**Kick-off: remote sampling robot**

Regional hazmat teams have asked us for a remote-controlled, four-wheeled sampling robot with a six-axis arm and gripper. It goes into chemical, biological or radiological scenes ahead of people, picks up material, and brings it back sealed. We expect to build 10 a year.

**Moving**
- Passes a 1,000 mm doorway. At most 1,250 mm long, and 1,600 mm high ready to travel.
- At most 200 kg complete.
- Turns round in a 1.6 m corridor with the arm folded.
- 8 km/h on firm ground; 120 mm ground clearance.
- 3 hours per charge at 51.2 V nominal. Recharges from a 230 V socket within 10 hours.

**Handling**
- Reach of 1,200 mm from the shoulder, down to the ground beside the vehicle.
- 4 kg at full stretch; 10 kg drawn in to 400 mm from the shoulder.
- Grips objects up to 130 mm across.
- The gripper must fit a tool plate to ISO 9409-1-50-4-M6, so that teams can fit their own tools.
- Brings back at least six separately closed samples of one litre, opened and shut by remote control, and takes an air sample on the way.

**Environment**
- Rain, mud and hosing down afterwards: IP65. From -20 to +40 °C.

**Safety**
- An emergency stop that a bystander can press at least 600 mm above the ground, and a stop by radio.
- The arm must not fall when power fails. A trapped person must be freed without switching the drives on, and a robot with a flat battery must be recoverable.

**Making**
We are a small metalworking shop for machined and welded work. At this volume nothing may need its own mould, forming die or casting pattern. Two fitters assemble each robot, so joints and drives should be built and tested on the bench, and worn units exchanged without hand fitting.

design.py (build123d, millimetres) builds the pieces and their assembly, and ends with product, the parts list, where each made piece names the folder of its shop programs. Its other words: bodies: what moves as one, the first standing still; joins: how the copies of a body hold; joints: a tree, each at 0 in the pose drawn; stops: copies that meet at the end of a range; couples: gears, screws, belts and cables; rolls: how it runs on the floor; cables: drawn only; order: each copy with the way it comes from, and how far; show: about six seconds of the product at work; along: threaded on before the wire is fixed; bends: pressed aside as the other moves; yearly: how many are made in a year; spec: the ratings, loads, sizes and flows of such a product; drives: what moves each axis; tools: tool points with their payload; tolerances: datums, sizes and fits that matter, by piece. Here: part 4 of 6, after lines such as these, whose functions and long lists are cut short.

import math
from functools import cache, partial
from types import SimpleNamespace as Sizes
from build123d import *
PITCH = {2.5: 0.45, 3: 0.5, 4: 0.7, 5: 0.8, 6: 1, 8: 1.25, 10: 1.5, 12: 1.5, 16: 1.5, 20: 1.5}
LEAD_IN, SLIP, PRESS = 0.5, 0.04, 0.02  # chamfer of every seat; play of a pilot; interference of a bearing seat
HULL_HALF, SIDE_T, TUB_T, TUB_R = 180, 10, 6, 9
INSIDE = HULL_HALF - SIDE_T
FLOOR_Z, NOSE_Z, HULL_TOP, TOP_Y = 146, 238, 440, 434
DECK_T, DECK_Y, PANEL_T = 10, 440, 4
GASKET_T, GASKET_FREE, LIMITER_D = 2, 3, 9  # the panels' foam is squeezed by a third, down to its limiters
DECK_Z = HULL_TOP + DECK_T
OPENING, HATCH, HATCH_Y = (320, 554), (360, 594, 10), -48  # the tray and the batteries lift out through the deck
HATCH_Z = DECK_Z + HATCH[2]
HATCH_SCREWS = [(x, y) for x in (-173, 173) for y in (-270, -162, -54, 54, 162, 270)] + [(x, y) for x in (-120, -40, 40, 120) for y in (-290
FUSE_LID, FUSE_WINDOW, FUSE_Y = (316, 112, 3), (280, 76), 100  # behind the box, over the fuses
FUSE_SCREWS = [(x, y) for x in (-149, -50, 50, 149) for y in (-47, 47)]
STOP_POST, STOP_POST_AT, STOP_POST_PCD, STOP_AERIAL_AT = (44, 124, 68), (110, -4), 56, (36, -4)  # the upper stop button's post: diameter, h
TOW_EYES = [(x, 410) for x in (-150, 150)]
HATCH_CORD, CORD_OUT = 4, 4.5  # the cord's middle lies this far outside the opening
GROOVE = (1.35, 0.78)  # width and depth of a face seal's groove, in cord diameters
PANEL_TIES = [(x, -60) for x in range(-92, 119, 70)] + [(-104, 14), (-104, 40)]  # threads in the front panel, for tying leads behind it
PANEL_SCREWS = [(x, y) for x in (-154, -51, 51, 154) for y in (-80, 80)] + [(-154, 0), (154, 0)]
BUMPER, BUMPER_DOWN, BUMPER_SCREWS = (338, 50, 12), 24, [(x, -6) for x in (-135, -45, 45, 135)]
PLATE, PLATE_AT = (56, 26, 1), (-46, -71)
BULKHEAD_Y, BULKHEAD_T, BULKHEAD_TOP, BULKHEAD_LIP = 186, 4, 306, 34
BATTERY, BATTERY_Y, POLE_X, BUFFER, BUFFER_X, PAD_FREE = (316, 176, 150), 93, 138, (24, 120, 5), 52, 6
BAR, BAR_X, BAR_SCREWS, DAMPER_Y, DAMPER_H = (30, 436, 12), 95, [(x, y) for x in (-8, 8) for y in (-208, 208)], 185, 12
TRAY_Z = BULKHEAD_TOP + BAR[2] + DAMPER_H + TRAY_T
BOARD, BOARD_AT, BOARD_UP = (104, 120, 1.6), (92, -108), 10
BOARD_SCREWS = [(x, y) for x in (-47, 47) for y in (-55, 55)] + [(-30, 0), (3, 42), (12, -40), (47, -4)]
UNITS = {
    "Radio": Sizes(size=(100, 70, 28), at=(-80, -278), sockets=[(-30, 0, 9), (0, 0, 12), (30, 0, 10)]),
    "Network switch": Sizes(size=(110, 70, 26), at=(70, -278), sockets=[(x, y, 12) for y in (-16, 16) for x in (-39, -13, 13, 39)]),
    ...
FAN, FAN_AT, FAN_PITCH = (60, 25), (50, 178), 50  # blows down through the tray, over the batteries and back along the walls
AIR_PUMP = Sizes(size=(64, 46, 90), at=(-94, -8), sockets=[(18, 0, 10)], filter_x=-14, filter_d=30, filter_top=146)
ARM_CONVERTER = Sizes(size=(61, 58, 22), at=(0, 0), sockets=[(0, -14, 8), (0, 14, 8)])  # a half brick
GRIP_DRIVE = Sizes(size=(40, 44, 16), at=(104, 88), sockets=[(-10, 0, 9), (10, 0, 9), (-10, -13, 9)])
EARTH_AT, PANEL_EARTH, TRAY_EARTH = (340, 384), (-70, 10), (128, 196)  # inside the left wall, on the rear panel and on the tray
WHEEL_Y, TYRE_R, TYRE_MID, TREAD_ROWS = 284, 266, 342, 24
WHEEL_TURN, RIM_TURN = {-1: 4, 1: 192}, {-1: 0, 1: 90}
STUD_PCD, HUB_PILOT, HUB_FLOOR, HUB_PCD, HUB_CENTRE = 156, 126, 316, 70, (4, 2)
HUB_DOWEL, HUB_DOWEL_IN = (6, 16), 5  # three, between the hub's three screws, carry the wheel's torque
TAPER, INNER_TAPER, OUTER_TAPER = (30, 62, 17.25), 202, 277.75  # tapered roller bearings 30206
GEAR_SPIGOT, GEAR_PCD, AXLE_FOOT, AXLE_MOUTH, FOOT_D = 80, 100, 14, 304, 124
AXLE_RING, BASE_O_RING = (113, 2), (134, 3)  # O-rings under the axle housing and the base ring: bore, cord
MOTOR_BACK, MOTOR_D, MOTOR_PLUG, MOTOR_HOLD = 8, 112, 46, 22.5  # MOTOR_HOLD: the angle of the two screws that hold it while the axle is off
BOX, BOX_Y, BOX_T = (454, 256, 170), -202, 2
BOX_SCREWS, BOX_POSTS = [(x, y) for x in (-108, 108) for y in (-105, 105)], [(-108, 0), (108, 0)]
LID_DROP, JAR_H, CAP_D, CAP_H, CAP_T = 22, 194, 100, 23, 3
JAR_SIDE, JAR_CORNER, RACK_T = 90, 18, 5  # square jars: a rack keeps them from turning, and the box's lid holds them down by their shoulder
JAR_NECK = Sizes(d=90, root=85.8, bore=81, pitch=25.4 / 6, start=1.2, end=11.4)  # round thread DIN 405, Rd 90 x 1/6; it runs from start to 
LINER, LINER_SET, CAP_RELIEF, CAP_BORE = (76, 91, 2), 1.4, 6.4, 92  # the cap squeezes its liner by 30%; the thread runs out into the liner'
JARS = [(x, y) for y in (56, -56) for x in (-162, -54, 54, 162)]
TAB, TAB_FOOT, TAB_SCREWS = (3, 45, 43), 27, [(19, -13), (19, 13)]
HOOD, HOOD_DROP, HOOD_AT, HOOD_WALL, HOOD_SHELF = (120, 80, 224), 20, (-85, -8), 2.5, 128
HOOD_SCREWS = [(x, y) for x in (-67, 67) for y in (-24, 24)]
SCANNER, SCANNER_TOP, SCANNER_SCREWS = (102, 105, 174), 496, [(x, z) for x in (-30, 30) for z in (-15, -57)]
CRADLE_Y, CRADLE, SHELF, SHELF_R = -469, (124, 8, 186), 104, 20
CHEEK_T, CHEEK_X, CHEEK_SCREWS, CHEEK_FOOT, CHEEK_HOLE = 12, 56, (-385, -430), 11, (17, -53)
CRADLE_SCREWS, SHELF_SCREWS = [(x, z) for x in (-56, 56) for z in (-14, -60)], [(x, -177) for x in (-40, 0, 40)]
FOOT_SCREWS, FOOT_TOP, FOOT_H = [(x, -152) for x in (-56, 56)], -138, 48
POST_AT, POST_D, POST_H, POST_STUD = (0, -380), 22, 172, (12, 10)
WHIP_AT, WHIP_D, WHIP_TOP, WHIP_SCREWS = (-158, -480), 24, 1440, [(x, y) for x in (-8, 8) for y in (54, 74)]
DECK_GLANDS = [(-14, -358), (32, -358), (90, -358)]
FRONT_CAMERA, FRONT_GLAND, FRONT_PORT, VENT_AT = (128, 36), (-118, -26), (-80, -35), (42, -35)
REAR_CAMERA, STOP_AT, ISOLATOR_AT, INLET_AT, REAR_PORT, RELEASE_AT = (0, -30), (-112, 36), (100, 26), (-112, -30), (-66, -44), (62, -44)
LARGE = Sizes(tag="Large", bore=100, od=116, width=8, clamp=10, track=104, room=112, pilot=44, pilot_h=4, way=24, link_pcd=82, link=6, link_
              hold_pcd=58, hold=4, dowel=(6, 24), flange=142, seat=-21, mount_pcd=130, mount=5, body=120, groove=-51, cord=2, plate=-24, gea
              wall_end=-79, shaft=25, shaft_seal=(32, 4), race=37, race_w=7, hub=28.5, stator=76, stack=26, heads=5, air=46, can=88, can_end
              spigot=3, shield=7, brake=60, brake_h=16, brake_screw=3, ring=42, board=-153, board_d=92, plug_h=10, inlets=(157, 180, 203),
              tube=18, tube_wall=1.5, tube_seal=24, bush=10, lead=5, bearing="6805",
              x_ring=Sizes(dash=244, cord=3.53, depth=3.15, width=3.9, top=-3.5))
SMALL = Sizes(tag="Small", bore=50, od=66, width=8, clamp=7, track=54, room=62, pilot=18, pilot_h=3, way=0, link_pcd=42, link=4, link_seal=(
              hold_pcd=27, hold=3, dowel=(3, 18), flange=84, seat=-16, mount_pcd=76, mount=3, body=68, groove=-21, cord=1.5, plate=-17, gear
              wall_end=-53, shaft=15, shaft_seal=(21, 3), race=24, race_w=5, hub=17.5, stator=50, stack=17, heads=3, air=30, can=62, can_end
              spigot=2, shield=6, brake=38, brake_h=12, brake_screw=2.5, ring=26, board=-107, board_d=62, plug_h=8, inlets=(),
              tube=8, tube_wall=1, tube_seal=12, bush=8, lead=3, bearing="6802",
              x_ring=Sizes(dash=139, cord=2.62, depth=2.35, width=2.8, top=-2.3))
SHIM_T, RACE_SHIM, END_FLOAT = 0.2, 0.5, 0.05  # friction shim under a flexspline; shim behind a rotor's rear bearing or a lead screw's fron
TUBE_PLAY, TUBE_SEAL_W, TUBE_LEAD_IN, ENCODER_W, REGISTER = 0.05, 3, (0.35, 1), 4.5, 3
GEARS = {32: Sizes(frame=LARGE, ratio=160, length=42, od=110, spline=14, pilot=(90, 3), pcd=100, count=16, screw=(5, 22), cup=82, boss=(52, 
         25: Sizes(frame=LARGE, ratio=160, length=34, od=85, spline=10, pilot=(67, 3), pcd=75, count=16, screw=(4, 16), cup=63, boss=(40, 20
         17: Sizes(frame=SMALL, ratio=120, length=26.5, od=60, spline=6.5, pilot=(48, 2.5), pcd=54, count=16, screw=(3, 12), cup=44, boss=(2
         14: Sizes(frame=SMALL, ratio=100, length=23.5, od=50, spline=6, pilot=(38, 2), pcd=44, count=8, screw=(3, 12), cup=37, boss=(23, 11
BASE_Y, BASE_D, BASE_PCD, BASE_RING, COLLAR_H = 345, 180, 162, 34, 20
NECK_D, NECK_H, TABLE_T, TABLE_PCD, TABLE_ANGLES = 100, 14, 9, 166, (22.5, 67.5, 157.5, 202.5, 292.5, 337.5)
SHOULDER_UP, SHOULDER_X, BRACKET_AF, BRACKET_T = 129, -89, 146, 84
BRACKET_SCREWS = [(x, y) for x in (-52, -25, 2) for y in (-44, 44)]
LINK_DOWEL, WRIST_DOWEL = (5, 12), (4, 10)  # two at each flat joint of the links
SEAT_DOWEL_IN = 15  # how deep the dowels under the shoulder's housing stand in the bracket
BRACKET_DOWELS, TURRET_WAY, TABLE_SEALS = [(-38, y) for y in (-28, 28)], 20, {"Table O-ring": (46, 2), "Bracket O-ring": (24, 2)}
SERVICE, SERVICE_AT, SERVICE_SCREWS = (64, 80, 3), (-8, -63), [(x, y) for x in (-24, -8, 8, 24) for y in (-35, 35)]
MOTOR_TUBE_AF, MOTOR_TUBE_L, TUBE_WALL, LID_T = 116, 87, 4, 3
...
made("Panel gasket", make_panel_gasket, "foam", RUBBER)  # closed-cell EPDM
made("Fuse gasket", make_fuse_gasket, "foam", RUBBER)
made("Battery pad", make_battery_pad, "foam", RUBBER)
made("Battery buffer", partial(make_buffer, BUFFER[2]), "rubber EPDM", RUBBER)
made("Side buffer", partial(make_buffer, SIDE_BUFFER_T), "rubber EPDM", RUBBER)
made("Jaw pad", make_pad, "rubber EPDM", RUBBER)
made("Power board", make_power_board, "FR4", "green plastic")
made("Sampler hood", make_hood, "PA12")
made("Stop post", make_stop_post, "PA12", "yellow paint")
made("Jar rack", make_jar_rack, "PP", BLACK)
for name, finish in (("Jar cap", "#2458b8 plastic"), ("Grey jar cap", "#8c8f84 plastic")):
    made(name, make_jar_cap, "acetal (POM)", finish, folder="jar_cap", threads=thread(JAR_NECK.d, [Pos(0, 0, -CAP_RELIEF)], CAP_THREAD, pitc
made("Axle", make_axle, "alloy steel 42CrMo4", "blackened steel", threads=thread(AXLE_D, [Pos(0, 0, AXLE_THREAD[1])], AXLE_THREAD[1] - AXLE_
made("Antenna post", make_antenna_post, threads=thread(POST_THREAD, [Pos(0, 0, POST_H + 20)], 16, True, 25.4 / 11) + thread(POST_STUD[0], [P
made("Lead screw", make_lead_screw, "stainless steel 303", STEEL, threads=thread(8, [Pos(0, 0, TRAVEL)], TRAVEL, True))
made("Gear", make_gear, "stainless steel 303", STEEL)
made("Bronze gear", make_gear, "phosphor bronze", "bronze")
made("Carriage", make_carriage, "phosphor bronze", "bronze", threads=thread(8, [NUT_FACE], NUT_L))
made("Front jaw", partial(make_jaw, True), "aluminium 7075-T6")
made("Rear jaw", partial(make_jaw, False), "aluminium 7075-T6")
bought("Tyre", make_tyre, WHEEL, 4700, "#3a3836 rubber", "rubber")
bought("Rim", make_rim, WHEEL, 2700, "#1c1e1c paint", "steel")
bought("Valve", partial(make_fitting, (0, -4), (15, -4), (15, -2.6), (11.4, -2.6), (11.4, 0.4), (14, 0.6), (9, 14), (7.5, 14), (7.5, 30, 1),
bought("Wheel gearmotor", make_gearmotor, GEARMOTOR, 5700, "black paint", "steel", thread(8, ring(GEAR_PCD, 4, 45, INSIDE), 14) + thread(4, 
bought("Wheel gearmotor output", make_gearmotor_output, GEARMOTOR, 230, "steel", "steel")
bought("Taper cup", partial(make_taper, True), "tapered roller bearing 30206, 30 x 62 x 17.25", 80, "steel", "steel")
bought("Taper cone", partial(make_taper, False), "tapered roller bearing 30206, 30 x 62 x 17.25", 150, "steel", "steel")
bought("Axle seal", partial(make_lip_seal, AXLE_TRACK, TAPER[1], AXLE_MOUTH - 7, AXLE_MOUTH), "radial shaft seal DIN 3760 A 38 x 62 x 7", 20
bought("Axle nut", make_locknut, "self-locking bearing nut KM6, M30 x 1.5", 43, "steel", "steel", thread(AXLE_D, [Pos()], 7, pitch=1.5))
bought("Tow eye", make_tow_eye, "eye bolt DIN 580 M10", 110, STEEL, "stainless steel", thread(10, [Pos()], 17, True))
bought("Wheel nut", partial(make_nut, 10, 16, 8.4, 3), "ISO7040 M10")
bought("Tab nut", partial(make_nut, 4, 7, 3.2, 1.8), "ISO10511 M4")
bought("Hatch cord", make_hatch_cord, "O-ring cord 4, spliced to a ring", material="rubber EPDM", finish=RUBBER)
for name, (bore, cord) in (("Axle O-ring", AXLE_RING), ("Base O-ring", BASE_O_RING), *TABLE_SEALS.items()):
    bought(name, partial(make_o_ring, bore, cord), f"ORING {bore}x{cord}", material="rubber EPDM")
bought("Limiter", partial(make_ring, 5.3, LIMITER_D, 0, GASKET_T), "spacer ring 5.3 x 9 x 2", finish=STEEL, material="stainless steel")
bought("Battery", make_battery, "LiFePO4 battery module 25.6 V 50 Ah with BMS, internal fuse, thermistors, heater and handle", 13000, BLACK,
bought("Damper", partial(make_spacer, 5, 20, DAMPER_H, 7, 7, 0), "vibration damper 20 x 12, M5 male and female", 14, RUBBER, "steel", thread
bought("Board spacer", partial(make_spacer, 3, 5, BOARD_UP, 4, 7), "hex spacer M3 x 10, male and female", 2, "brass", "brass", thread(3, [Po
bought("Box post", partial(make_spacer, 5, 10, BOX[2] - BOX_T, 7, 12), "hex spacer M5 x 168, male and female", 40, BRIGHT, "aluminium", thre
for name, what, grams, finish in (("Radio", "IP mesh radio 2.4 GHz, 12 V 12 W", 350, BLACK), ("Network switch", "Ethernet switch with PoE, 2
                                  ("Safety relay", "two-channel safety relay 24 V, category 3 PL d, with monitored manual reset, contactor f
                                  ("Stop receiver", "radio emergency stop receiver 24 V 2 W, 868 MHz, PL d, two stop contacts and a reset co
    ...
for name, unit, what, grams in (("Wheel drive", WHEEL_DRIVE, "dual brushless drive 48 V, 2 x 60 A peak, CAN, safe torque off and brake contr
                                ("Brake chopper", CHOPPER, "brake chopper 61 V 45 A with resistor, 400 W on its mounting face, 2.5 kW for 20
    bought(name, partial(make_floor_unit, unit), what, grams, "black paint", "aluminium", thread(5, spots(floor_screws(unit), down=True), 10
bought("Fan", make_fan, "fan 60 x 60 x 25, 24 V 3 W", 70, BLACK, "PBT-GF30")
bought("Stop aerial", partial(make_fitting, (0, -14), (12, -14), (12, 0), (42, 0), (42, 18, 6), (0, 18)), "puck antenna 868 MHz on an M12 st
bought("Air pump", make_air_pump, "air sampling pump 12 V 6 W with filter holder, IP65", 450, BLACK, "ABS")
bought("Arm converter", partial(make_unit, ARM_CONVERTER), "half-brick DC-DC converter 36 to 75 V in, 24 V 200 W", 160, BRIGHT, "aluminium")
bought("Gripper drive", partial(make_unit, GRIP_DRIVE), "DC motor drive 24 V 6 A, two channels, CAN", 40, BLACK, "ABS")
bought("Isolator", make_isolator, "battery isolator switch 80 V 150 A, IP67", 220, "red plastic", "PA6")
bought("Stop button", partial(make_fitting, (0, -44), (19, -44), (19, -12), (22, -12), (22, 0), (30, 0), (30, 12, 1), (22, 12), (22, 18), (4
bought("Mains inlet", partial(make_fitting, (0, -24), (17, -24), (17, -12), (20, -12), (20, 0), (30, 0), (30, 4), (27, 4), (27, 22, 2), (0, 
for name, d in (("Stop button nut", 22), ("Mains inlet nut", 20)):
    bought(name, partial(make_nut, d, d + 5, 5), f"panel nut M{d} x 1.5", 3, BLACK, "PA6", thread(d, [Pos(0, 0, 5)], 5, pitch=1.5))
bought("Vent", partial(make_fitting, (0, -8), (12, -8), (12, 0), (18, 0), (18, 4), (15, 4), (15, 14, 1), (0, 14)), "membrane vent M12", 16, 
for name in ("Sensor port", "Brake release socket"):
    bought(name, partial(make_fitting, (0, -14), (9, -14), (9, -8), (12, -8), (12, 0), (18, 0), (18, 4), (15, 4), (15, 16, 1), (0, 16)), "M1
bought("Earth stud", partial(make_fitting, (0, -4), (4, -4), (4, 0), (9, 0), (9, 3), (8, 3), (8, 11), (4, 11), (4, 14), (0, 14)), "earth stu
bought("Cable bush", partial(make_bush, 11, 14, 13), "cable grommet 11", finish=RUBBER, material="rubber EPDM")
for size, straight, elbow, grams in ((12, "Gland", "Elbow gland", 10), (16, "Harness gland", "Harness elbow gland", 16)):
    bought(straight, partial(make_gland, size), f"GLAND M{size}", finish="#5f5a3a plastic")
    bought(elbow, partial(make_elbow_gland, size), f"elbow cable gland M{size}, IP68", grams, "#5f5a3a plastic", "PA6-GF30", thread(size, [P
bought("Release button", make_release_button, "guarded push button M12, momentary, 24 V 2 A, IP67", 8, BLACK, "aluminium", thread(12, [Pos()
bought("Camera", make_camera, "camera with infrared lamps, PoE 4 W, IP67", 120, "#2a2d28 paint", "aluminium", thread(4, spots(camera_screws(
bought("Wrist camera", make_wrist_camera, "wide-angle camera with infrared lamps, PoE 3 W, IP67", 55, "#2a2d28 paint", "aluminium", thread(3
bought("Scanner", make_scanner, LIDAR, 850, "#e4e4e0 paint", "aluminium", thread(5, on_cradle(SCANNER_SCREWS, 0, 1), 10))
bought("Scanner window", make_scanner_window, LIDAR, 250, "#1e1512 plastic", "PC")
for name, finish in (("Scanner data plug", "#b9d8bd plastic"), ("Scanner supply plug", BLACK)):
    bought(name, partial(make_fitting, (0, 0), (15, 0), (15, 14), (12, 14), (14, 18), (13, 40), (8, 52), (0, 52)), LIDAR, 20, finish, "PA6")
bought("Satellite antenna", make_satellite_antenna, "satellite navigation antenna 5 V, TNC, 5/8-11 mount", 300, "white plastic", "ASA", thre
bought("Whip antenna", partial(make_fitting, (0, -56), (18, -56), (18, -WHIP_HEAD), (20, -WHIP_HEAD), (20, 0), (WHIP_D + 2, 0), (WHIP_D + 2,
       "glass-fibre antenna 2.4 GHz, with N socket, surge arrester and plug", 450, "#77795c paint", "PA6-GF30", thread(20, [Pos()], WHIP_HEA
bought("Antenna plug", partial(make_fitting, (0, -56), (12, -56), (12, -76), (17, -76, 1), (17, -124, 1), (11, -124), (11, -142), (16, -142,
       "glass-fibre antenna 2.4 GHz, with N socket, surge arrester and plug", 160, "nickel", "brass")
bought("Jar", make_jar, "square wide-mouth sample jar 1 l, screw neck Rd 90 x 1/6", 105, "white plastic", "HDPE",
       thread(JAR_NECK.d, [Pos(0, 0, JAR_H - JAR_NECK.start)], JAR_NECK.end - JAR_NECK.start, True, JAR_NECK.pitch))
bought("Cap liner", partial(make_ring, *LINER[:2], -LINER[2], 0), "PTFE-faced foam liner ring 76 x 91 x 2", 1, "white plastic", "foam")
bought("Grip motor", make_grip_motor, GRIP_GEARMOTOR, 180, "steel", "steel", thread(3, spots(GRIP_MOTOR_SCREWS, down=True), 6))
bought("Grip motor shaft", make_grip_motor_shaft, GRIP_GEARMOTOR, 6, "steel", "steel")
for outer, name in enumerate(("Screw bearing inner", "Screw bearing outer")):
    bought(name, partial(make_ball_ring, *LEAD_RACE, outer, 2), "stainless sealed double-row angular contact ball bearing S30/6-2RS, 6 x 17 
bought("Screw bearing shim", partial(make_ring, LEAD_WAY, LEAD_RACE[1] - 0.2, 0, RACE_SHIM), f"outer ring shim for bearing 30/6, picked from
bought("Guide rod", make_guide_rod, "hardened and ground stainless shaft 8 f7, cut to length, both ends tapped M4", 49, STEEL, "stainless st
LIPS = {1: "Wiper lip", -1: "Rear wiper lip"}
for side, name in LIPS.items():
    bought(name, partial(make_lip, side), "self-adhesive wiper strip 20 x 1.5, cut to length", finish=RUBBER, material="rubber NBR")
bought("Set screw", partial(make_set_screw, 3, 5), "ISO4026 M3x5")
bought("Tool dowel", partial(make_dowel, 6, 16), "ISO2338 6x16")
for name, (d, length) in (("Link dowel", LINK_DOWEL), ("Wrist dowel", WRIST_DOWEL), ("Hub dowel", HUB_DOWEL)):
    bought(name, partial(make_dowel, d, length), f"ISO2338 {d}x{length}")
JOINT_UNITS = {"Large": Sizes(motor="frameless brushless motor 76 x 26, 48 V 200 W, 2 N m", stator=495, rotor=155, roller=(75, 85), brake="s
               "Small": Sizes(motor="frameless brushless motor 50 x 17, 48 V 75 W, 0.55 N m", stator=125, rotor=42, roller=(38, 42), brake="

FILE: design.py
for j in (LARGE, SMALL):
    u, post, (seal, seal_w) = JOINT_UNITS[j.tag], j.back - j.board, j.shaft_seal
    made(f"{j.tag} outer clamp", partial(make_outer_clamp, j))
    made(f"{j.tag} inner clamp", partial(make_inner_clamp, j), "aluminium 7075-T6", "dark grey anodised aluminium")
    made(f"{j.tag} end shield", partial(make_end_shield, j), finish=BRIGHT)
    made(f"{j.tag} rotor shaft", partial(make_rotor_shaft, j), "alloy steel 42CrMo4", "steel")
    made(f"{j.tag} cable tube", partial(make_cable_tube, j), "stainless steel 304", STEEL)
    bought(f"{j.tag} stator", partial(make_stator, j), u.motor, u.stator, "copper", "steel")
    bought(f"{j.tag} rotor", partial(make_ring, j.hub, j.air - 1, j.stack_end, j.stack_top, 0.3), u.motor, u.rotor, "steel", "steel")
    for k, side in enumerate(("inner", "outer")):
        bought(f"{j.tag} rotor bearing {side}", partial(make_ball_ring, j.shaft, j.race, j.race_w, k), f"BEARING {j.bearing}")
        bought(f"{j.tag} output bearing {side}", partial(make_roller_ring, j, k), f"crossed roller bearing {j.bore} x {j.od} x {j.width}", u.roller[k], "steel", "steel")
    bought(f"{j.tag} output seal", partial(make_x_ring, j), f"X-ring AS568-{j.x_ring.dash}, section {j.x_ring.cord}", finish=RUBBER, material="rubber NBR")
    bought(f"{j.tag} input seal", partial(make_lip_seal, j.shaft, seal, j.seal_top, j.seal_top - seal_w), f"radial shaft seal G {j.shaft} x {seal} x {seal_w}", 2, RUBBER, "rubber NBR")
    bought(f"{j.tag} tube seal", partial(make_lip_seal, j.tube, j.tube_seal, j.tube_seal_at + TUBE_SEAL_W, j.tube_seal_at), f"radial shaft seal G {j.tube} x {j.tube_seal} x {TUBE_SEAL_W}", 1, RUBBER, "rubber NBR")
    bought(f"{j.tag} tube bush", partial(make_ring, j.tube, j.tube + 2 + PRESS, j.shaft_end, j.shaft_end + j.bush, 0.2), f"PTFE-lined plain bush ISO 3547 {j.tube} x {j.tube + 2} x {j.bush}", finish="bronze", material="phosphor bronze")
    for name, (bore, cord) in (("O-ring", (j.body - 1.6 * j.cord, j.cord)), ("clamp O-ring", (j.od, j.cord)), ("link O-ring", j.link_seal)):
        bought(f"{j.tag} {name}", partial(make_o_ring, bore, cord), f"ORING {bore:g}x{cord:g}", material="rubber NBR" if "clamp" in name else "rubber EPDM")
    bought(f"{j.tag} lead bush", partial(make_bush, j.lead + 0.2, j.lead + 1.2, j.shield + j.spigot), f"cable grommet {j.lead}", finish=RUBBER, material="rubber EPDM")
    bought(f"{j.tag} bearing shim", partial(make_ring, j.race - 4, j.race - 0.2, j.race_stop, j.race_stop + RACE_SHIM), f"outer ring shim for bearing {j.bearing}, picked from a set to leave {END_FLOAT} of play", finish="steel", material="steel")
    bought(f"{j.tag} brake", partial(make_brake, j), u.brake, u.brake_g[0], "zinc steel", "steel")
    bought(f"{j.tag} brake disc", partial(make_brake_disc, j), u.brake, u.brake_g[1], "steel", "steel")
    for on_rotor, name, what in ((True, "motor", "magnetic"), (False, "output", "absolute magnetic")):
        r = ring_radius(j, on_rotor)
        bought(f"{j.tag} {name} encoder ring", partial(make_encoder_ring, j, on_rotor), f"{what} encoder ring {2 * r:g} on a hub", finish="#3b3028 plastic", material="steel",
               threads=thread(RING_SCREW[0], [ring_screw(j, on_rotor, r)], r - (j.flat if on_rotor else j.tube / 2)))
    bought(f"{j.tag} servo drive", partial(make_servo_drive, j), f"round servo drive 48 V {u.drive}, CAN, safe torque off, brake control with a release input, two encoder read heads, latching plugs with cable clamps for {u.through} through", u.drive_g, "green plastic", "FR4")
    bought(f"{j.tag} drive spacer", partial(make_spacer, 3, 5, post, j.shield + 6, 7), f"hex spacer M3 x {post}, male and female", 4, "steel", "steel", thread(3, [Pos()], j.shield + 6, True) + thread(3, [Pos(0, 0, post)], 7))
    bought(f"{j.tag} dowel", partial(make_dowel, *j.dowel), "ISO2338 {}x{}".format(*j.dowel))
bought("Ring screw", partial(make_set_screw, *RING_SCREW), "ISO4026 M{:g}x{}".format(*RING_SCREW))
for size, g in GEARS.items():
    made(f"Joint housing {size}", partial(make_joint_housing, size))
    made(f"Output flange {size}", partial(make_output_flange, size), "aluminium 7075-T6", BRIGHT)
    bought(f"Friction shim {size}", partial(make_friction_shim, size), f"diamond-coated friction shim {g.boss[0]} x {SHIM_T}", finish="steel", material="steel")
    for name, maker, grams in zip(("Circular spline", "Flexspline", "Wave generator"), (make_circular_spline, make_flexspline, make_wave_generator), g.grams):
        bought(f"{name} {size}", partial(maker, size), f"strain wave gear set size {size}, {g.ratio}:1, long cup, with a rigid hollow wave generator", grams, "steel", "steel")

# ---------------------------------------------------------------- places, in the order of assembly
PLACES = {name: [] for name in PIECES}
BODIES, JOINS, JOINTS, COUPLES, DRIVES = {"hull": []}, [], [], [], []
UP, DOWN = (0, 0, 1), (0, 0, -1)


def way_in(frame, way):
    return [round(v, 6) for v in (frame * Pos(*way)).position - frame.position]


def add_copy(name, body, place):
    PLACES[name].append(place)
    copy = f"{name}-{len(PLACES[name])}"
    BODIES.setdefault(body, []).append(copy)
    return copy


class Bench:
    """A sub-assembly: pieces are placed in its frame, on its body, and each comes in along a way of that frame."""

    def __init__(self, name, body, frame=Location()):
        self.name, self.body, self.frame, self.steps = name, body, frame, []

    def step(self, copies, way, travel=260, **more):
        self.steps.append({"put": copies, **({"from": way, "travel": travel} if self.steps and way else {}), **more})
        return copies

    def put(self, name, *places, way=UP, travel=260, body=None, **more):
        copies = [add_copy(name, body or self.body, self.frame * at) for at in places or [Location()]]
        self.step(copies, way and way_in(self.frame, way), travel, **more)
        return copies if len(copies) > 1 else copies[0]

    def unit(self, *parts, at=Location(), way=UP, travel=260, **more):
        """The parts of one bought unit, each as (name, body) or (name, body, place in the unit)."""
        return self.step([add_copy(name, body, self.frame * at * (inner[0] if inner else Location())) for name, body, *inner in parts], way and way_in(self.frame, way), travel, **more)

    def fit(self, name, *places, travel=260, body=None):
        """Pieces that come in along their own z."""
        return self.put(name, *places, way=way_in(places[0], UP), travel=travel, body=body)

    def screws(self, kind, d, length, places, body=None, sealed=False, **way):
        """A4-80, set in thread locker. A sealed screw has an O-ring in a groove under its head, which is not drawn"""
        name = f"{'Sealed ' + kind.lower() if sealed else kind} screw M{d:g}x{length}".replace(".", "_")
        if name not in PIECES:
            bought(name, partial(make_screw, KINDS[kind], d, length), f"{KINDS[kind]} M{d:g}x{length}" + " self-sealing" * sealed, finish=STEEL)
            PLACES[name] = []
        return self.put(name, *places, way=None, body=body, **way) if way else self.fit(name, *places, travel=length + 240, body=body)

    def take(self, other, way=UP, travel=300, **more):
        self.steps.append({"group": other.name, "steps": other.steps})
        self.steps.append({"put": [f"@{other.name}"], **({"from": way_in(other.frame, way), "travel": travel} if way else {}), **more})


def hinge(name, on, moves, frame, limits=None, **more):
    JOINTS.append({"name": name, "type": "hinge", "on": on, "moves": moves, "at": list(frame.position), "axis": way_in(frame, UP), **({"range": limits} if limits else {}), **more})


def join(kind, first, *others):
    JOINS.extend([first, other, kind] for other in others)


def under(frame, places):
    return [frame * at for at in places]


def mount_unit(bench, name, unit, at, **way):
    bench.put(name, at, way=None, **way) if way else bench.fit(name, at)
    bench.screws("Button", 4, 8, under(at, spots(lugs(unit), LUG_T)), **way)


def in_groove(cord, z=0):
    """An O-ring's place in a groove above z, or, with a negative cord, below it."""
    return Pos(0, 0, z + GROOVE[1] * cord / 2)


CABLES = []


def on(body, frame, *points):
    return [(body, (frame * Pos(*at)).position) for at in points]

def cable(d, *route, finish=RUBBER, bend=None):
    """A cable along corners (body, point), each rounded as far as its legs allow."""
    legs = [b[1] - a[1] for a, b in zip(route, route[1:])]
    turns = [0, *[math.tan(math.radians(a.get_angle(b)) / 2) for a, b in zip(legs, legs[1:])], 0]
    through = [(*route[0], legs[0])]
    for k, (body, at) in enumerate(route[1:-1], 1):
        radius = min(bend or 3.5 * d, *[legs[i].length / max(turns[i] + turns[i + 1], 0.01) for i in (k - 1, k)])
        through += [(body, at + leg.normalized() * radius * turns[k] * way, leg) for leg, way in ((legs[k - 1], -1), (legs[k], 1))]
    through += [(*route[-1], legs[-1])]
    through = [a for a, b in zip(through, through[1:]) if (a[1] - b[1]).length > 1] + through[-1:]
    CABLES.append({"d": d, "finish": finish, "through": [[body, [round(v, 2) for v in at], [round(v, 4) for v in leg.normalized()]] for body, at, leg in through]})


def joint_drive(name, size, frame, fixed, moving, limits, rated, peak, speed, angle=0):
    """One arm joint, built on the bench: motor, rotor bearings, input seals, strain wave gear, output bearing, output seal, brake, encoders and drive.

    Rated is the lesser of the gear's limit for its average torque and 0.75 of motor times ratio; peak is the gear's repeated peak. The gear's screws are 12.9.
    """
    g, rotor = GEARS[size], f"{name} rotor"
    j, large = g.frame, g.frame is LARGE
    tag, joint = j.tag, Bench(f"{name} joint", fixed, frame)
    rings = ((f"{tag} rotor bearing inner", rotor), (f"{tag} rotor bearing outer", fixed))
    housing = joint.put(f"Joint housing {size}")
    stator = joint.put(f"{tag} stator", way=DOWN)
    spindle = Bench(f"{name} spindle", rotor, frame)
    shaft, bush, magnets = spindle.put(f"{tag} rotor shaft"), spindle.put(f"{tag} tube bush", way=DOWN), spindle.put(f"{tag} rotor")
    front, rear = spindle.unit(*rings, at=Pos(0, 0, j.wall_end)), spindle.unit(*rings, at=Pos(0, 0, j.rear_race - j.race_w), way=DOWN)
    joint.take(spindle, DOWN)
    joint.put(f"{tag} bearing shim", way=DOWN)
    join("press", joint.put(f"{tag} end shield", way=DOWN), joint.fit(f"{tag} lead bush", *spots([(j.lead_r, 0)], j.back, down=True)))
    joint.fit(f"{tag} drive spacer", *ring(j.post_pcd, 4, 45, j.back, down=True))
    join("press", housing, front[1], joint.put(f"{tag} input seal"))
    joint.put(f"Circular spline {size}")
    joint.screws("Cap", *g.screw, spline_ring(g, j.floor + g.spline))
    wave = joint.put(f"Wave generator {size}", body=rotor)
    join("press", wave, joint.put(f"{tag} tube seal", body=rotor))
    output = Bench(f"{name} output", moving, frame * Rot(0, 0, angle))
    flange = output.put(f"Output flange {size}")
    output.put(f"Friction shim {size}", way=DOWN)
    cup = output.put(f"Flexspline {size}", way=DOWN)
    output.screws("Cap", *g.boss_screw, boss_ring(g, g.cup_end - g.boss[2], down=True))
    tube = output.put(f"{tag} cable tube", way=DOWN)
    output.unit((f"{tag} output bearing inner", moving), (f"{tag} output bearing outer", fixed))
    output.put(f"{tag} inner clamp")
    output.screws("Cap", j.hold, 4 * j.hold, ring(j.hold_pcd, 2, 90, -j.hold - 1))
    dowels = output.put(f"{tag} dowel", *dowel_ring(j, j.dowel_out - j.dowel[1]))
    output.put(f"{tag} link O-ring", in_groove(-j.link_seal[1]))
    joint.take(output)
    joint.put(f"{tag} clamp O-ring", in_groove(-j.cord, j.front))
    cap = Bench(f"{name} cap", fixed, frame)
    cap.put(f"{tag} outer clamp")
    cap.put(f"{tag} output seal", way=DOWN)
    joint.take(cap)
    joint.screws("Cap", j.mount, 12 if large else 10, ring(j.mount_pcd, 2, 0, -1 - j.mount))
    joint.unit((f"{tag} brake", fixed), (f"{tag} brake disc", rotor), way=DOWN)
    joint.screws("Cap", j.brake_screw, 25 if large else 16, ring(j.brake_pcd, 3, 60, j.brake_end, down=True))
    for on_rotor, kind, body, tip in ((True, "motor", rotor, j.flat), (False, "output", moving, (j.tube - TUBE_PLAY) / 2)):
        joint.put(f"{tag} {kind} encoder ring", way=DOWN, body=body)
        joint.fit("Ring screw", ring_screw(j, on_rotor, tip + RING_SCREW[1]), body=body, travel=60)
    joint.put(f"{tag} servo drive", way=DOWN)
    joint.screws("Button", 3, 6, ring(j.post_pcd, 4, 45, j.board - BOARD_T, down=True))
    joint.put(f"{tag} O-ring", Pos(0, 0, j.groove - GROOVE[0] * j.cord / 2), way=DOWN)
    join("glue", housing, stator)
    join("glue", shaft, magnets, wave)
    join("press", shaft, front[0], rear[0], bush)
    join("glue", tube, flange)
    join("press", flange, *dowels)
    hinge(name, fixed, moving, frame, limits)
    hinge(f"{name} motor", fixed, rotor, frame)
    COUPLES.append({"follows": f"{name} motor", "drive": name, "ratio": -g.ratio, "between": [wave, cup], "unit": True})
    DRIVES.append({"joint": name, "by": [stator, magnets], "rated": rated, "peak": peak, "speed": speed, "brake": True})
    cable(j.lead, *on(fixed, frame, (j.lead_r, 0, j.stack_end - j.heads), (j.lead_r, 0, j.board + 3)), finish="orange rubber")
    cable(2, *on(fixed, frame, (*j.brake_plug, j.brake_end), (*j.brake_plug, j.board + 3)), finish="blue rubber")
    return joint


def mount_joint(bench, joint, j, length):
    bench.take(joint)
    bench.screws("Cap", j.mount, length, under(bench.frame.inverse() * joint.frame, mount_ring(j, -1 - j.mount)), body=joint.body)


# The hull is TIG welded, then milled, tapped and painted.
# Threads that pierce a wall are set in thread sealant. Lids, tubes, cameras and panel fittings that meet metal to metal are bedded in a sealant that stays soft, and is not drawn
robot = Bench("robot", "hull")
tub = robot.put("Hull tub")
bulkheads = robot.put("Bulkhead", *ENDS.values(), way=(1, 0, 0), travel=400)
join("weld", tub, *bulkheads)
walls = {side: robot.put("Hull side", facing((side * INSIDE, 0, 0), (side, 0, 0), (0, side, 0)), way=(side, 0, 0)) for side in (-1, 1)}
deck = robot.put("Deck", Pos(0, 0, DECK_Z))
for wall in walls.values():
    join("weld", wall, tub, deck, *bulkheads)
join("weld", deck, tub)
robot.put("Antenna post", Pos(*POST_AT, DECK_Z))
robot.put("Tow eye", *spots(TOW_EYES, DECK_Z))
for end in ENDS.values():
    bar = end * CHIN_FACE * Pos(0, -BUMPER_DOWN)
    robot.fit("Bumper", bar)
    robot.screws("Cap", 5, 12, under(bar, spots(BUMPER_SCREWS, -TUB_T, down=True)), sealed=True)
ON_TUB = Pos(0, 0, FLOOR_Z + TUB_T)
for name, unit, at in FLOOR_UNITS:
    robot.put(name, ON_TUB * at, way=None, path=[[0, 0, 160], [0, -at.position.Y, 0], [0, 0, 200]])  # through the hatch's opening
    robot.screws("Countersunk", 5, 12, under(at, spots(floor_screws(unit), FLOOR_Z, down=True)), sealed=True)
join("glue", tub, robot.fit("Type plate", CHIN_FACE * Pos(*PLATE_AT)))

AXLES = {(end, side): facing((0, end * WHEEL_Y, TYRE_R), (side, 0, 0), (0, side, 0)) for end in (-1, 1) for side in (-1, 1)}
WHEELS = {(end, side): f"{'front' if end < 0 else 'rear'} {'right' if side < 0 else 'left'} wheel" for end, side in AXLES}
SPIN = {key: Rot(0, 0, WHEEL_TURN[key[0]]) for key in AXLES}
for key, frame in AXLES.items():
    wheel, spin, side = WHEELS[key], SPIN[key], key[1]
    motor = robot.unit(("Wheel gearmotor", "hull", Rot(0, 0, -90 * side * key[0])), ("Wheel gearmotor output", wheel, spin), at=frame, way=None,
                       path=[[-6 * side, 0, 0], [0, 0, 67], [0, 95 * key[0], 0], [-24 * side, 0, 0], [0, 200 * key[0], 0]])  # through the window in the end wall
    robot.screws("Countersunk", 4, 20, under(frame, ring(GEAR_PCD, 2, MOTOR_HOLD, HULL_HALF)))
    axle = Bench(f"{wheel} axle", "hull", frame)
    housing = axle.put("Axle housing")
    rings = (("Taper cone", wheel), ("Taper cup", "hull"))
    outer, seal = axle.unit(*rings, at=Pos(0, 0, AXLE_SHOULDER) * Rot(180, 0, 0)), axle.put("Axle seal")
    shaft = axle.put("Axle", spin, body=wheel)  # a tube through the housing backs the outer cone while the axle is pressed in
    inner = axle.unit(*rings, at=Pos(0, 0, INNER_TAPER), way=DOWN)
    join("press", housing, outer[1], inner[1], seal)
    join("press", shaft, outer[0], inner[0], *axle.put("Hub dowel", *under(spin, hub_dowels(HUB_FLOOR + 2 + HUB_DOWEL_IN - HUB_DOWEL[1])), body=wheel))
    axle.put("Axle nut", Pos(0, 0, INNER_TAPER), way=DOWN, body=wheel)
    axle.put("Axle O-ring", in_groove(AXLE_RING[1], HULL_HALF), way=DOWN)
    robot.take(axle)
    for length, start in ((35, 45), (22, 0)):
        robot.screws("Cap", 8, length, under(frame, ring(GEAR_PCD, 4, start, HULL_HALF + AXLE_FOOT)), sealed=True)
    hinge(wheel, "hull", wheel, Pos(side * TYRE_MID, key[0] * WHEEL_Y, TYRE_R) * Rot(0, 90, 0))
    DRIVES.append({"joint": wheel, "by": motor, "rated": 80, "peak": 160, "speed": 600, "brake": True})
EARTH = facing((INSIDE, *EARTH_AT), (-1, 0, 0))
robot.fit("Earth stud", EARTH)

BUFFER_Z = BATTERY[2] / 2 + 5
for side, wall in walls.items():
    join("glue", wall, *robot.put("Side buffer", *[facing((side * INSIDE, y, FLOOR_Z + TUB_T + BUFFER_Z), (-side, 0, 0), (0, 1, 0)) for y in (-BATTERY_Y, BATTERY_Y)], way=None, path=[[-40 * side, 0, 0], [0, 0, 320]]))
for y in (-BATTERY_Y, BATTERY_Y):
    pack = Bench(f"battery {y}", "hull", Pos(0, y, FLOOR_Z + TUB_T))
    cells = pack.put("Battery")
    for side in (-1, 1):
        join("glue", cells, *pack.fit("Battery buffer", *[facing((x, side * BATTERY[1] / 2, BUFFER_Z), (0, side, 0), (-side, 0, 0)) for x in (-BUFFER_X, BUFFER_X)]))
    robot.take(pack, travel=320)
for x in (-BAR_X, BAR_X):
    clamp = Bench(f"battery clamp {x}", "hull", Pos(x, 0, 0))
    join("glue", clamp.put("Battery bar", Pos(0, 0, BULKHEAD_TOP)), clamp.put("Battery pad", Pos(0, 0, BULKHEAD_TOP - PAD_FREE), way=DOWN))
    robot.take(clamp)
    robot.screws("Cap", 4, 16, spots(shifted(BAR_SCREWS, (x, 0)), BULKHEAD_TOP + BAR[2]))
robot.fit("Damper", *spots(DAMPERS, BULKHEAD_TOP + BAR[2]))
tray = Bench("electronics tray", "hull", Pos(0, 0, TRAY_Z))
tray.put("Tray")
for name, unit in UNITS.items():
    mount_unit(tray, name, unit, Pos(*unit.at))
tray.fit("Earth stud", Pos(*TRAY_EARTH))
tray.put("Fan", Pos(*FAN_AT))
tray.screws("Button", 4, 30, spots(shifted(FAN_SCREWS, FAN_AT), FAN[1]))
tray.fit("Board spacer", *spots(shifted(BOARD_SCREWS, BOARD_AT)))
tray.put("Power board", Pos(*BOARD_AT, BOARD_UP))
tray.screws("Button", 3, 6, spots(shifted(BOARD_SCREWS, BOARD_AT), BOARD_UP + BOARD[2]))
robot.take(tray)
robot.screws("Button", 5, 10, spots(DAMPERS, TRAY_Z))

PANELS = {sign: end * SLOPE * Pos(0, 0, GASKET_T) for sign, end in ENDS.items()}
front, rear = Bench("front panel", "hull", PANELS[-1]), Bench("rear panel", "hull", PANELS[1])
for panel, name, at in ((front, "Front panel", FRONT_CAMERA), (rear, "Rear panel", REAR_CAMERA)):
    panel.put(name)
    panel.put("Camera", Pos(*at, PANEL_T))
    panel.screws("Cap", 4, 10, spots(camera_screws(at), down=True), sealed=True)
front.put("Gland", Pos(*FRONT_GLAND, PANEL_T))
front.put("Sensor port", Pos(*FRONT_PORT, PANEL_T))
front.put("Vent", Pos(*VENT_AT, PANEL_T))
front.screws("Button", 4, 8, spots(PANEL_TIES, PANEL_T), sealed=True)
for name, points in (("Stop button", [STOP_AT]), ("Mains inlet", [INLET_AT]), ("Sensor port", [REAR_PORT]), ("Brake release socket", [RELEASE_AT]), ("Release button", [BASE_BUTTON]), ("Isolator", [ISOLATOR_AT])):
    rear.put(name, *spots(points, PANEL_T))
rear.screws("Button", 4, 8, spots(ISOLATOR_SCREWS, PANEL_T + 4), sealed=True)
for name, at in (("Stop button nut", STOP_AT), ("Mains inlet nut", INLET_AT), ("Earth stud", PANEL_EARTH)):
    rear.fit(name, *spots([at], down=True))
for panel in (front, rear):
    robot.fit("Panel gasket", panel.frame * Pos(0, 0, -(GASKET_T + GASKET_FREE) / 2))
    robot.fit("Limiter", *under(panel.frame, spots(PANEL_SCREWS, -GASKET_T)))
    robot.take(panel)
    robot.screws("Button", 5, 12, under(panel.frame, spots(PANEL_SCREWS, PANEL_T)), sealed=True)
hatch = Bench("hatch", "hull", Pos(0, HATCH_Y, DECK_Z))
hatch.put("Hatch")
hatch.put("Hatch cord", in_groove(HATCH_CORD), way=DOWN)
robot.take(hatch)
robot.screws("Cap", 5, 10, under(hatch.frame, spots(HATCH_SCREWS, HATCH[2] - 5)))
robot.fit("Gland", *spots(DECK_GLANDS, DECK_Z), *spots([HOOD_GLAND, STOP_POST_AT], HATCH_Z))

# Deck load
on_deck, on_hatch = Pos(0, 0, DECK_Z), Pos(0, 0, HATCH_Z)
fuse_lid = on_hatch * Pos(0, FUSE_Y, GASKET_T)
robot.put("Fuse gasket", fuse_lid * Pos(0, 0, -(GASKET_T + GASKET_FREE) / 2))
robot.put("Limiter", *under(fuse_lid, spots(FUSE_SCREWS, -GASKET_T)))
robot.put("Fuse lid", fuse_lid)
robot.screws("Button", 5, 10, under(fuse_lid, spots(FUSE_SCREWS, FUSE_LID[2])))
stop = Bench("upper stop", "hull", on_hatch * Pos(*STOP_POST_AT))
stop.put("Stop post")
stop.put("Stop button", Pos(0, 0, STOP_POST[1]))
stop.fit("Stop button nut", *spots([(0, 0)], STOP_POST[1] - PANEL_T, down=True))
robot.take(stop)
robot.screws("Button", 4, 10, under(stop.frame, spots(STOP_POST_SCREWS, 5)))
robot.put("Stop aerial", on_hatch * Pos(*STOP_AERIAL_AT))
mount_unit(robot, "Air pump", AIR_PUMP, on_hatch * Pos(*AIR_PUMP.at))
robot.put("Sampler hood", on_hatch * Pos(*HOOD_AT))
robot.screws("Button", 4, 10, under(on_hatch * Pos(*HOOD_AT), spots(HOOD_SCREWS, 5)))
BOX_AT = on_hatch * Pos(0, BOX_Y)
box = robot.put("Sample box", BOX_AT)
robot.put("Jar rack", BOX_AT * Pos(0, 0, BOX_T))
robot.screws("Button", 4, 12, under(BOX_AT, spots(BOX_SCREWS, BOX_T + RACK_T)))
robot.fit("Box post", *under(BOX_AT, spots(BOX_POSTS, BOX_T)))
for k, (x, y) in enumerate(JARS):
    name, at = f"cap {k + 1}", BOX_AT * Pos(x, y, BOX_T)
    jar, cap = robot.put("Jar", at), Bench(name, name, at * Pos(0, 0, JAR_H + LINER_SET) * Rot(0, 0, -37 * (k == 7)))
    join("rests", jar, box)
    cap.put("Jar cap" if k else "Grey jar cap")
    cap.put("Jar tab", Pos(0, 0, CAP_T))
    cap.screws("Button", 4, 12, spots(TAB_SCREWS, CAP_T + TAB[0]), sealed=True)
    cap.fit("Tab nut", *spots(TAB_SCREWS, down=True))
    seal = cap.put("Cap liner", way=DOWN)
    robot.take(cap)
    JOINTS.append({"name": name, "type": "screw", "pitch": JAR_NECK.pitch, "on": "hull", "moves": name, "at": list(cap.frame.position), "axis": list(UP), "range": [0, round(360 * CAP_THREAD / JAR_NECK.pitch)],
                   "comes_out": True, "holds_by": [seal, jar]})
robot.put("Sample box lid", BOX_AT * Pos(0, 0, BOX[2] + BOX_T) * Rot(180, 0, 0))  # it passes over the caps, so the jars go in and out shut
robot.screws("Button", 5, 10, under(BOX_AT, spots(BOX_POSTS, BOX[2] + BOX_T)))

# The arm, from the base out. Each range is the joint's own; within them, the controller keeps the arm clear of hull, load and ground.
BASE = Pos(0, BASE_Y, DECK_Z + BASE_RING - LARGE.seat)
BASE_DRIVE = BASE * Rot(0, 0, 90)  # its sockets face the tray
SHOULDER = BASE * facing((SHOULDER_X, 0, SHOULDER_UP), (-1, 0, 0), (0, 0, 1))
UPPER_HUB = SHOULDER * Rot(0, 0, ARM_LEAN)
UPPER = UPPER_HUB * Pos(0, 0, HUB_FLANGE_T)
ELBOW_SEAT = UPPER * Pos(UPPER_ARM, 0, 0)
ELBOW = ELBOW_SEAT * Pos(0, 0, ARM_T - LARGE.seat)
FORE = ELBOW * Rot(0, 0, -ELBOW_BEND)
FORE_TUBE = FORE * FORE_END
ROLL = FORE_TUBE * Pos(0, 0, ROLL_FACE - FORE_PLATE)
PITCH_AXIS = ROLL * facing((WRIST_SIDE, 0, FOREARM - ROLL_FACE), (-1, 0, 0), (0, 0, 1))
TOOL = PITCH_AXIS * Rot(0, 0, -WRIST_BEND)
BARREL = TOOL * TOOL_FACE
SPIN_AXIS = BARREL * Pos(0, 0, BARREL_L - SMALL.seat)
HAND = SPIN_AXIS * Pos(0, 0, TOOL_FLANGE[1])


robot.put("Base O-ring", Pos(0, BASE_Y) * in_groove(BASE_O_RING[1], DECK_Z))
robot.put("Base ring", Pos(0, BASE_Y, DECK_Z))
robot.put("Base collar", Pos(0, BASE_Y, DECK_Z + BASE_RING))
robot.screws("Cap", 8, 55, under(Pos(0, BASE_Y), ring(BASE_PCD, 8, 22.5, DECK_Z + BASE_RING + COLLAR_H - 9)))
mount_joint(robot, joint_drive("base", 25, BASE_DRIVE, "hull", "turret", [-180, 180], 140, 229, 30, -90), LARGE, 25)
robot.fit("Turntable hub", BASE, body="turret")
robot.screws("Cap", 6, 35, under(BASE, link_ring(LARGE, 14)), "turret", sealed=True)
turret = Bench("turret", "turret", BASE)
on_shoulder = BASE.inverse() * SHOULDER
table = turret.put("Turntable", Pos(0, 0, TABLE_TOP))
join("press", table, *turret.put("Link dowel", *spots(BRACKET_DOWELS, TABLE_TOP + TABLE_T - LINK_DOWEL[1] / 2)))
turret.put("Bracket O-ring", in_groove(-TABLE_SEALS["Bracket O-ring"][1], TABLE_TOP + TABLE_T))
bracket = turret.put("Shoulder bracket", on_shoulder)
join("press", bracket, *turret.fit("Large dowel", *under(on_shoulder, seat_dowels(LARGE.seat - SEAT_DOWEL_IN))))
turret.screws("Countersunk", 6, 20, spots(BRACKET_SCREWS, TABLE_TOP, down=True))
turret.put("Table O-ring", in_groove(TABLE_SEALS["Table O-ring"][1], TABLE_TOP), way=DOWN)
turret.fit("Service cover", on_shoulder * SERVICE_FACE)
turret.screws("Button", 3, 8, under(on_shoulder * SERVICE_FACE, spots(SERVICE_SCREWS, SERVICE[2])))
turret.screws("Button", 4, 6, under(on_shoulder, BRACKET_SPARES_AT))
robot.take(turret)
robot.screws("Cap", 6, 16, under(BASE, spots(TABLE_SCREWS, TABLE_TOP + TABLE_T)), "turret")
mount_joint(robot, joint_drive("shoulder", 32, SHOULDER, "turret", "upper arm", [-152.5, 87.5], 240, 484, 20, ARM_LEAN), LARGE, 25)
robot.put("Motor tube", SHOULDER * Pos(0, 0, BRACKET_BACK), way=(1, 0, 0), body="turret")
SHOULDER_BUTTON = SHOULDER * Pos(0, 0, BRACKET_BACK) * SHOULDER_BUTTON_AT
robot.fit("Release button", SHOULDER_BUTTON, body="turret")
lid = SHOULDER * Pos(0, 0, BRACKET_BACK - MOTOR_TUBE_L - LID_T)
robot.put("Motor lid", lid, way=(1, 0, 0), body="turret")
robot.screws("Cap", 4, 100, under(lid, spots(MOTOR_TIES, down=True)), "turret")

upper, on_elbow = Bench("upper arm", "upper arm", UPPER), Pos(UPPER_ARM, 0, 0)
upper.put("Upper arm")
shoulder_hub = Bench("shoulder hub", "upper arm", UPPER_HUB)
shoulder_hub.put("Shoulder hub")
shoulder_hub.fit("Harness gland", HUB_GLAND)
upper.take(shoulder_hub, DOWN)
upper.screws("Cap", 5, 25, ring(HUB_RING_PCD, 12, 15, ARM_T - 9))
upper.put("Arm cover", Pos(0, 0, -ARM_COVER[2]), way=DOWN)
upper.screws("Button", 3, 8, spots(ARM_COVER_SCREWS, -ARM_COVER[2], down=True))
upper.screws("Button", 4, 6, ARM_SPARES_AT)
elbow_box = Bench("elbow housing", "upper arm", ELBOW_SEAT)
elbow_box.put("Elbow housing")
elbow_box.fit("Harness gland", *spots([(ELBOW_CABLE, 0)], -ELBOW_FLOOR, down=True))
case = elbow_box.fit("Converter case", CASE_FACE)
elbow_box.screws("Cap", 4, 12, under(CASE_FACE, spots(CASE_SCREWS, CASE_FLOOR)))
join("press", case, elbow_box.fit("Cable bush", CASE_FACE * Pos(*CASE_CABLE, CASE_FLOOR)))
mount_unit(elbow_box, "Arm converter", ARM_CONVERTER, CASE_FACE * Pos(*CASE_UNIT, CASE_FLOOR))
elbow_box.fit("Case lid", CASE_FACE * Pos(0, 0, CASE[2]))
elbow_box.screws("Button", 3, 10, under(CASE_FACE, spots(CASE_LID_SCREWS, CASE[2] + LID_T)))
elbow_box.screws("Button", 4, 6, [ELBOW_SPARE_AT])
upper.take(elbow_box, DOWN)
mount_joint(upper, joint_drive("elbow", 25, ELBOW, "upper arm", "forearm", [ELBOW_BEND - 155, ELBOW_BEND + 155], 140, 229, 30, -ELBOW_BEND), LARGE, 50)
upper.put("Elbow tube", on_elbow * Pos(0, 0, -ELBOW_L), way=DOWN)
ELBOW_BUTTON = ELBOW_SEAT * Pos(0, 0, -ELBOW_L) * ELBOW_BUTTON_AT
upper.fit("Release button", UPPER.inverse() * ELBOW_BUTTON)
lid = on_elbow * Pos(0, 0, -ELBOW_L - ELBOW_TUBE_L - ELBOW_LID_T)
upper.put("Elbow lid", lid, way=DOWN)
upper.screws("Cap", 5, 110, under(lid, spots(ELBOW_TIES, down=True)))
CASE_ELBOW, ELBOW_LID_ELBOW = ELBOW_SEAT * CASE_FACE * CASE_OUTLET_AT, UPPER * lid * Pos(*ELBOW_INLET) * Rot(0, 180, 0)
upper.fit("Elbow gland", *under(UPPER.inverse(), [CASE_ELBOW, ELBOW_LID_ELBOW]))
robot.take(upper)
robot.screws("Cap", 6, 45, under(UPPER_HUB, link_ring(LARGE, HUB_FLANGE_T + ARM_T - 12)), "upper arm", sealed=True)

fore = Bench("forearm", "forearm", FORE_TUBE)
join("press", fore.put("Forearm plate", FORE_END.inverse()), *fore.put("Link dowel", *spots(FORE_DOWELS, -LINK_DOWEL[1] / 2)))
fore.fit("Harness gland", FORE_END.inverse() * FORE_GLAND)
fore_box = Bench("forearm housing", "forearm", FORE_TUBE)
fore_box.put("Forearm housing")
fore_box.fit("Harness gland", *spots([FORE_CABLE], down=True))
fore_box.fit("Harness gland", ROLL_GLAND_AT)
fore.take(fore_box)
fore.screws("Cap", 6, 20, spots(FORE_SCREWS, FORE_BASE), sealed=True)
fore.put("Roll ring", Pos(0, 0, FORE_HOUSING))
fore.screws("Cap", 4, 25, ring(CORNER_PCD, 8, 22.5, FORE_HOUSING + ROLL_RING - 5))
mount_joint(fore, joint_drive("forearm roll", 17, ROLL, "forearm", "wrist", [-190, 170], 49, 70, 45), SMALL, 20)
fore.fit("Release button", ROLL_BUTTON_AT)
wrist, on_pitch = Bench("wrist", "wrist", ROLL), ROLL.inverse() * PITCH_AXIS

join("press", wrist.put("Wrist bracket"), *wrist.put("Wrist dowel", *spots(WRIST_DOWELS, TAB_TOP - WRIST_DOWEL[1] / 2)))
wrist.put("Wrist housing", on_pitch)
wrist.screws("Cap", 5, 20, spots(WRIST_TAB_SCREWS, TAB_TOP - 12, down=True))
wrist.fit("Harness gland", on_pitch * WRIST_GLAND_AT)
fore.take(wrist)
fore.screws("Cap", 4, 25, under(FORE_TUBE.inverse() * ROLL, link_ring(SMALL, 10)), "wrist", sealed=True)
on_pitch = FORE_TUBE.inverse() * PITCH_AXIS
mount_joint(fore, joint_drive("wrist pitch", 17, PITCH_AXIS, "wrist", "tool", [WRIST_BEND - 120, WRIST_BEND + 90], 49, 70, 45, -WRIST_BEND), SMALL, 20)
fore.fit("Release button", on_pitch * WRIST_BUTTON_AT, body="wrist")
lid = on_pitch * Pos(0, 0, WRIST_BACK - WRIST_LID_T)
fore.put("Wrist lid", lid, way=way_in(lid, DOWN), body="wrist")
fore.screws("Button", 3, 12, under(lid, spots(WRIST_LID_SCREWS, down=True)), "wrist")
LID_ELBOW = FORE_TUBE * lid * Rot(0, 0, 240) * Rot(180, 0, 0)
fore.fit("Harness elbow gland", FORE_TUBE.inverse() * LID_ELBOW, body="wrist")

tool = Bench("tool housing", "tool", TOOL)
tool.put("Tool housing")
tool.fit("Harness gland", *spots([TOOL_SIDE_GLAND], down=True))
tool.fit("Gland", TOOL_TOP_GLAND_AT)
tool.screws("Button", 4, 8, TOOL_PORTS_AT, sealed=True)
tool.fit("Tool barrel", TOOL_FACE)
tool.screws("Cap", 3, 16, under(TOOL_FACE, spots(BARREL_SCREWS, 10)))
mount_joint(tool, joint_drive("tool roll", 14, SPIN_AXIS, "tool", "hand", [-180, 180], 14, 36, 60), SMALL, 20)
on_spin = TOOL.inverse() * SPIN_AXIS
flange = tool.fit("Tool flange", on_spin, body="hand")
tool.screws("Cap", 4, 25, under(on_spin, link_ring(SMALL, 10)), "hand", sealed=True)
join("press", flange, tool.fit("Tool dowel", on_spin * Pos(*TOOL_DOWEL, TOOL_FLANGE[1] - TOOL_DOWEL_IN), body="hand"))
fore.take(tool)
on_tool = FORE_TUBE.inverse() * TOOL
fore.screws("Cap", 4, 25, under(on_tool, link_ring(SMALL, TOOL_HUB)), "tool")
cover = Bench("tool cover", "tool", TOOL * Pos(0, 0, TOOL_W - TOOL_COVER_T))
cover.put("Tool cover")
cover.put("Release button", Pos(*TOOL_BUTTON, TOOL_COVER_T))
mount_unit(cover, "Gripper drive", GRIP_DRIVE, spots([GRIP_DRIVE.at], down=True)[0])
fore.take(cover)
fore.screws("Button", 3, 10, under(on_tool, spots(TOOL_SCREWS, TOOL_W)), "tool")
on_hand = FORE_TUBE.inverse() * HAND
fore.fit("Gripper body", on_hand, body="hand")
fore.screws("Button", 6, 14, under(on_hand, ring(TOOL_PCD, 4, 45, GRIP_FLOOR)), "hand")
fore.put("Gland", *under(on_hand, spots([GRIP_GLAND], down=True)), way=way_in(on_hand, DOWN), travel=30, body="hand")
fore.fit("Gland", on_hand * EYE_GLAND_AT, body="hand")
eye = Bench("wrist camera", "hand", HAND * EYE_FRAME)
eye.put("Camera bracket")
eye.put("Wrist camera", ON_BRACKET, way=(0, 1, 0))
eye.screws("Button", 3, 8, [ON_BRACKET * at * Pos(0, 0, EYE_BRACKET[0]) for at in EYE_SIDE])
fore.take(eye, (1, 0, 0))
fore.screws("Button", 4, 8, [on_hand * EYE_FRAME * at * Pos(0, 0, EYE_BRACKET[0]) for at in EYE_WALL], "hand")


def along_screw(x, z):
    """On the rear end plate's inner face, with z toward the front and y up."""
    return facing((x, END_REAR, z), (0, 1, 0), (-1, 0, 0))


# Each jaw has its own motor, gear pair and lead screw: 210 N at each pad. The drive runs the two as mirror images about the tool axis, so that the tool roll turns what they hold in place.
# Screws, rods and gears run in a waterproof PTFE grease. The works are wiped and drained, not sealed; their motors and bearings are.
works, FRONTWARD, REARWARD = Bench("gripper works", "hand", HAND), (0, 1, 0), (0, -1, 0)
plate = works.put("Rear end plate", along_screw(0, 0))
JAWS, GRIPS, TURNS = {1: "front jaw", -1: "rear jaw"}, {1: "grip", -1: "rear grip"}, 360 / PITCH[8]
SCREW_AT = {side: along_screw(side * LEAD_X, LEAD_Z) * Rot(0, 0, 180 / TEETH) for side in JAWS}
GRIP_MOTOR_AT = {side: along_screw(side * LEAD_X, GRIP_MOTOR_Z) for side in JAWS}
MAKE_WAY = {1: {"after": {GRIPS[-1]: -STROKE * TURNS}}, -1: {}}  # the rear jaw leaves its parking place first
lead_screws, carriages, pads, BENDS, STOPS = {}, {}, {}, [], []
for side, jaw in JAWS.items():
    axis, slide, grip, at_motor = SCREW_AT[side], Pos(0, CARRIAGE_Y[side], 0) * Rot(0, 0, 90 - 90 * side), GRIPS[side], GRIP_MOTOR_AT[side]
    rings = (("Screw bearing inner", f"{jaw} screw"), ("Screw bearing outer", "hand"))
    rear_race = works.unit(*rings, at=axis * Pos(0, 0, -LEAD_RACE[2]), way=FRONTWARD)
    grip_motor = works.unit(("Grip motor", "hand", Rot(0, 0, 90 - 90 * side)), ("Grip motor shaft", f"{grip} motor", Rot(0, 0, 180)), at=at_motor, way=FRONTWARD)
    works.screws("Countersunk", 3, 16, under(at_motor, spots(GRIP_MOTOR_SCREWS, -END_T, down=True)))
    lead_screws[side] = works.put("Lead screw", axis, way=FRONTWARD, body=f"{jaw} screw")
    works.put("Guide rod", along_screw(side * ROD_X, LEAD_Z) * Pos(0, 0, -END_RELIEF), way=FRONTWARD)
    carriages[side] = works.put("Carriage", slide, way=FRONTWARD, body=jaw)
    front_race = works.unit(*rings, at=axis * Pos(0, 0, TRAVEL), way=FRONTWARD)
    works.put("Screw bearing shim", axis * Pos(0, 0, TRAVEL + FRONT_SEAT[1] - RACE_SHIM), way=FRONTWARD)
    join("press", lead_screws[side], rear_race[0], front_race[0])
    join("press", plate, rear_race[1])
    hinge(f"{jaw} screw", "hand", f"{jaw} screw", HAND * axis)
    hinge(grip, "hand", f"{grip} motor", HAND * at_motor, [(REARMOST[side] + run - PARKED[side]) * TURNS for run in (0, STROKE)], **MAKE_WAY[side])
    DRIVES.append({"joint": grip, "by": grip_motor, "rated": 0.35, "peak": 0.75, "speed": 3000})
front_plate = works.put("Front end plate", facing((0, END_FRONT, 0), REARWARD, (1, 0, 0)), way=FRONTWARD)
for y, way in ((END_REAR - END_T, REARWARD), (END_FRONT + END_T, FRONTWARD)):
    works.screws("Countersunk", 4, 16, [facing((x, y, LEAD_Z), way) for x in (-ROD_X, ROD_X)])
for side, jaw in JAWS.items():
    gears = []
    for name, body, axis in (("Bronze gear", f"{jaw} screw", SCREW_AT[side]), ("Gear", f"{GRIPS[side]} motor", GRIP_MOTOR_AT[side] * Rot(0, 0, 180))):
        gears.append(works.put(name, axis, way=REARWARD, body=body))
        works.fit("Set screw", axis * facing((0, GEAR_FLAT + 5, SET_SCREW_AT), (0, 1, 0)), body=body, travel=8)
    COUPLES.append({"follows": f"{jaw} screw", "drive": GRIPS[side], "ratio": -1, "between": gears})
grip_cover = Bench("gripper cover", "hand", HAND * Pos(0, 0, GRIPPER[2]))
slotted = grip_cover.put("Gripper cover")
lips = {side: grip_cover.put(name, Pos(0, SLIT_Y) * Rot(0, 0, 90 - 90 * side), way=DOWN) for side, name in LIPS.items()}
join("glue", slotted, *lips.values())
works.take(grip_cover)
works.screws("Cap", 3, 12, spots(END_SCREWS, GRIP_TOP - 4))
for side, jaw in reversed(JAWS.items()):
    finger = Bench(jaw, jaw, HAND * Pos(0, CARRIAGE_Y[side], 0) * Rot(0, 0, 90 - 90 * side))
    face = side * PAD_AHEAD[side] + PAD[2]
    metal = finger.put(jaw.capitalize())
    pads[side] = finger.put("Jaw pad", facing((JAW_X + JAW_BAR / 2 - FINGER[0] / 2, face, PAD_Z), REARWARD, (1, 0, 0)), way=REARWARD)
    join("glue", metal, pads[side])
    works.take(finger, FRONTWARD if side > 0 else UP)  # the front jaw's bar slides in under the rear finger
    in_neck = works.screws("Countersunk", 3, 14, under(HAND.inverse() * finger.frame, spots([(JAW_X, y) for y in JAW_SCREWS], GRIP_TOP)), jaw)
    BENDS += [[lips[side], copy] for copy in (carriages[side], *in_neck)]  # the neck turns the lip down, and takes its two screws along
    ends = {stop: side * (REARMOST[side] + run - PARKED[side]) for stop, run in ((plate, 0), (front_plate, STROKE))}
    JOINTS.append({"name": jaw, "type": "slide", "on": "hand", "moves": jaw, "at": list((finger.frame * Pos(ROD_X, 0, LEAD_Z)).position), "axis": way_in(finger.frame, FRONTWARD), "range": sorted(ends.values()), **MAKE_WAY[side]})
    COUPLES.append({"follows": jaw, "drive": f"{jaw} screw", "ratio": -side * PITCH[8] / 360, "between": [carriages[side], lead_screws[side]]})
    STOPS += [{"joint": jaw, "at": at, "between": [carriages[side], stop]} for stop, at in ends.items()]
fore.take(works)
fore.screws("Cap", 3, 12, under(on_hand, spots(GRIP_SCREWS, GRIP_TOP - 4)), "hand")
robot.take(fore, (1, 0, 0))
robot.screws("Cap", 6, 50, under(FORE, link_ring(LARGE, FORE_FLOOR - 5)), "forearm", sealed=True)

# Scanner, antennas and wheels
CRADLE_AT = Pos(0, CRADLE_Y, SCANNER_TOP)
robot.put("Scanner cheek", *under(CRADLE_AT, spots([(-CHEEK_X, 0), (CHEEK_X, 0)])))
robot.screws("Cap", 5, 16, spots([(x, y) for x in (-CHEEK_X, CHEEK_X) for y in CHEEK_SCREWS], DECK_Z + CHEEK_FOOT))
cradle, SCANNER_AT = Bench("scanner cradle", "hull", CRADLE_AT), Pos(0, -CRADLE[1], 0)
cradle.put("Cradle back", Rot(90, 0, 0))
cradle.put("Cradle shelf", way=REARWARD)
cradle.screws("Button", 5, 14, on_cradle(SHELF_SCREWS, 0, 1))
cradle.unit(("Scanner", "hull"), ("Scanner window", "hull", Pos(0, SCANNER_AXIS)), *[(f"Scanner {kind} plug", "hull", Pos(*at)) for kind, at in zip(("data", "supply"), SCANNER_PLUGS)], at=SCANNER_AT, way=REARWARD)
cradle.screws("Button", 5, 16, on_cradle(SCANNER_SCREWS, 0, 1))
cradle.put("Cradle foot", *spots([(x, 0) for x, z in FOOT_SCREWS]), way=FRONTWARD)
cradle.screws("Cap", 4, 16, on_cradle(FOOT_SCREWS, -CRADLE[1], -1))
robot.take(cradle, REARWARD)
robot.screws("Cap", 4, 16, under(CRADLE_AT, on_cradle(CRADLE_SCREWS, -CRADLE[1], -1)))
GNSS = on_deck * Pos(*POST_AT, POST_H)
robot.put("Satellite antenna", GNSS)
robot.put("Whip bracket", on_deck * Pos(*WHIP_AT))
robot.screws("Button", 5, 12, under(on_deck * Pos(*WHIP_AT), spots(WHIP_SCREWS, WHIP_TONGUE)))
WHIP = on_deck * Pos(*WHIP_AT, WHIP_TONGUE)
robot.unit(("Whip antenna", "hull"), ("Antenna plug", "hull"), at=WHIP, travel=1200)

TYRES = []
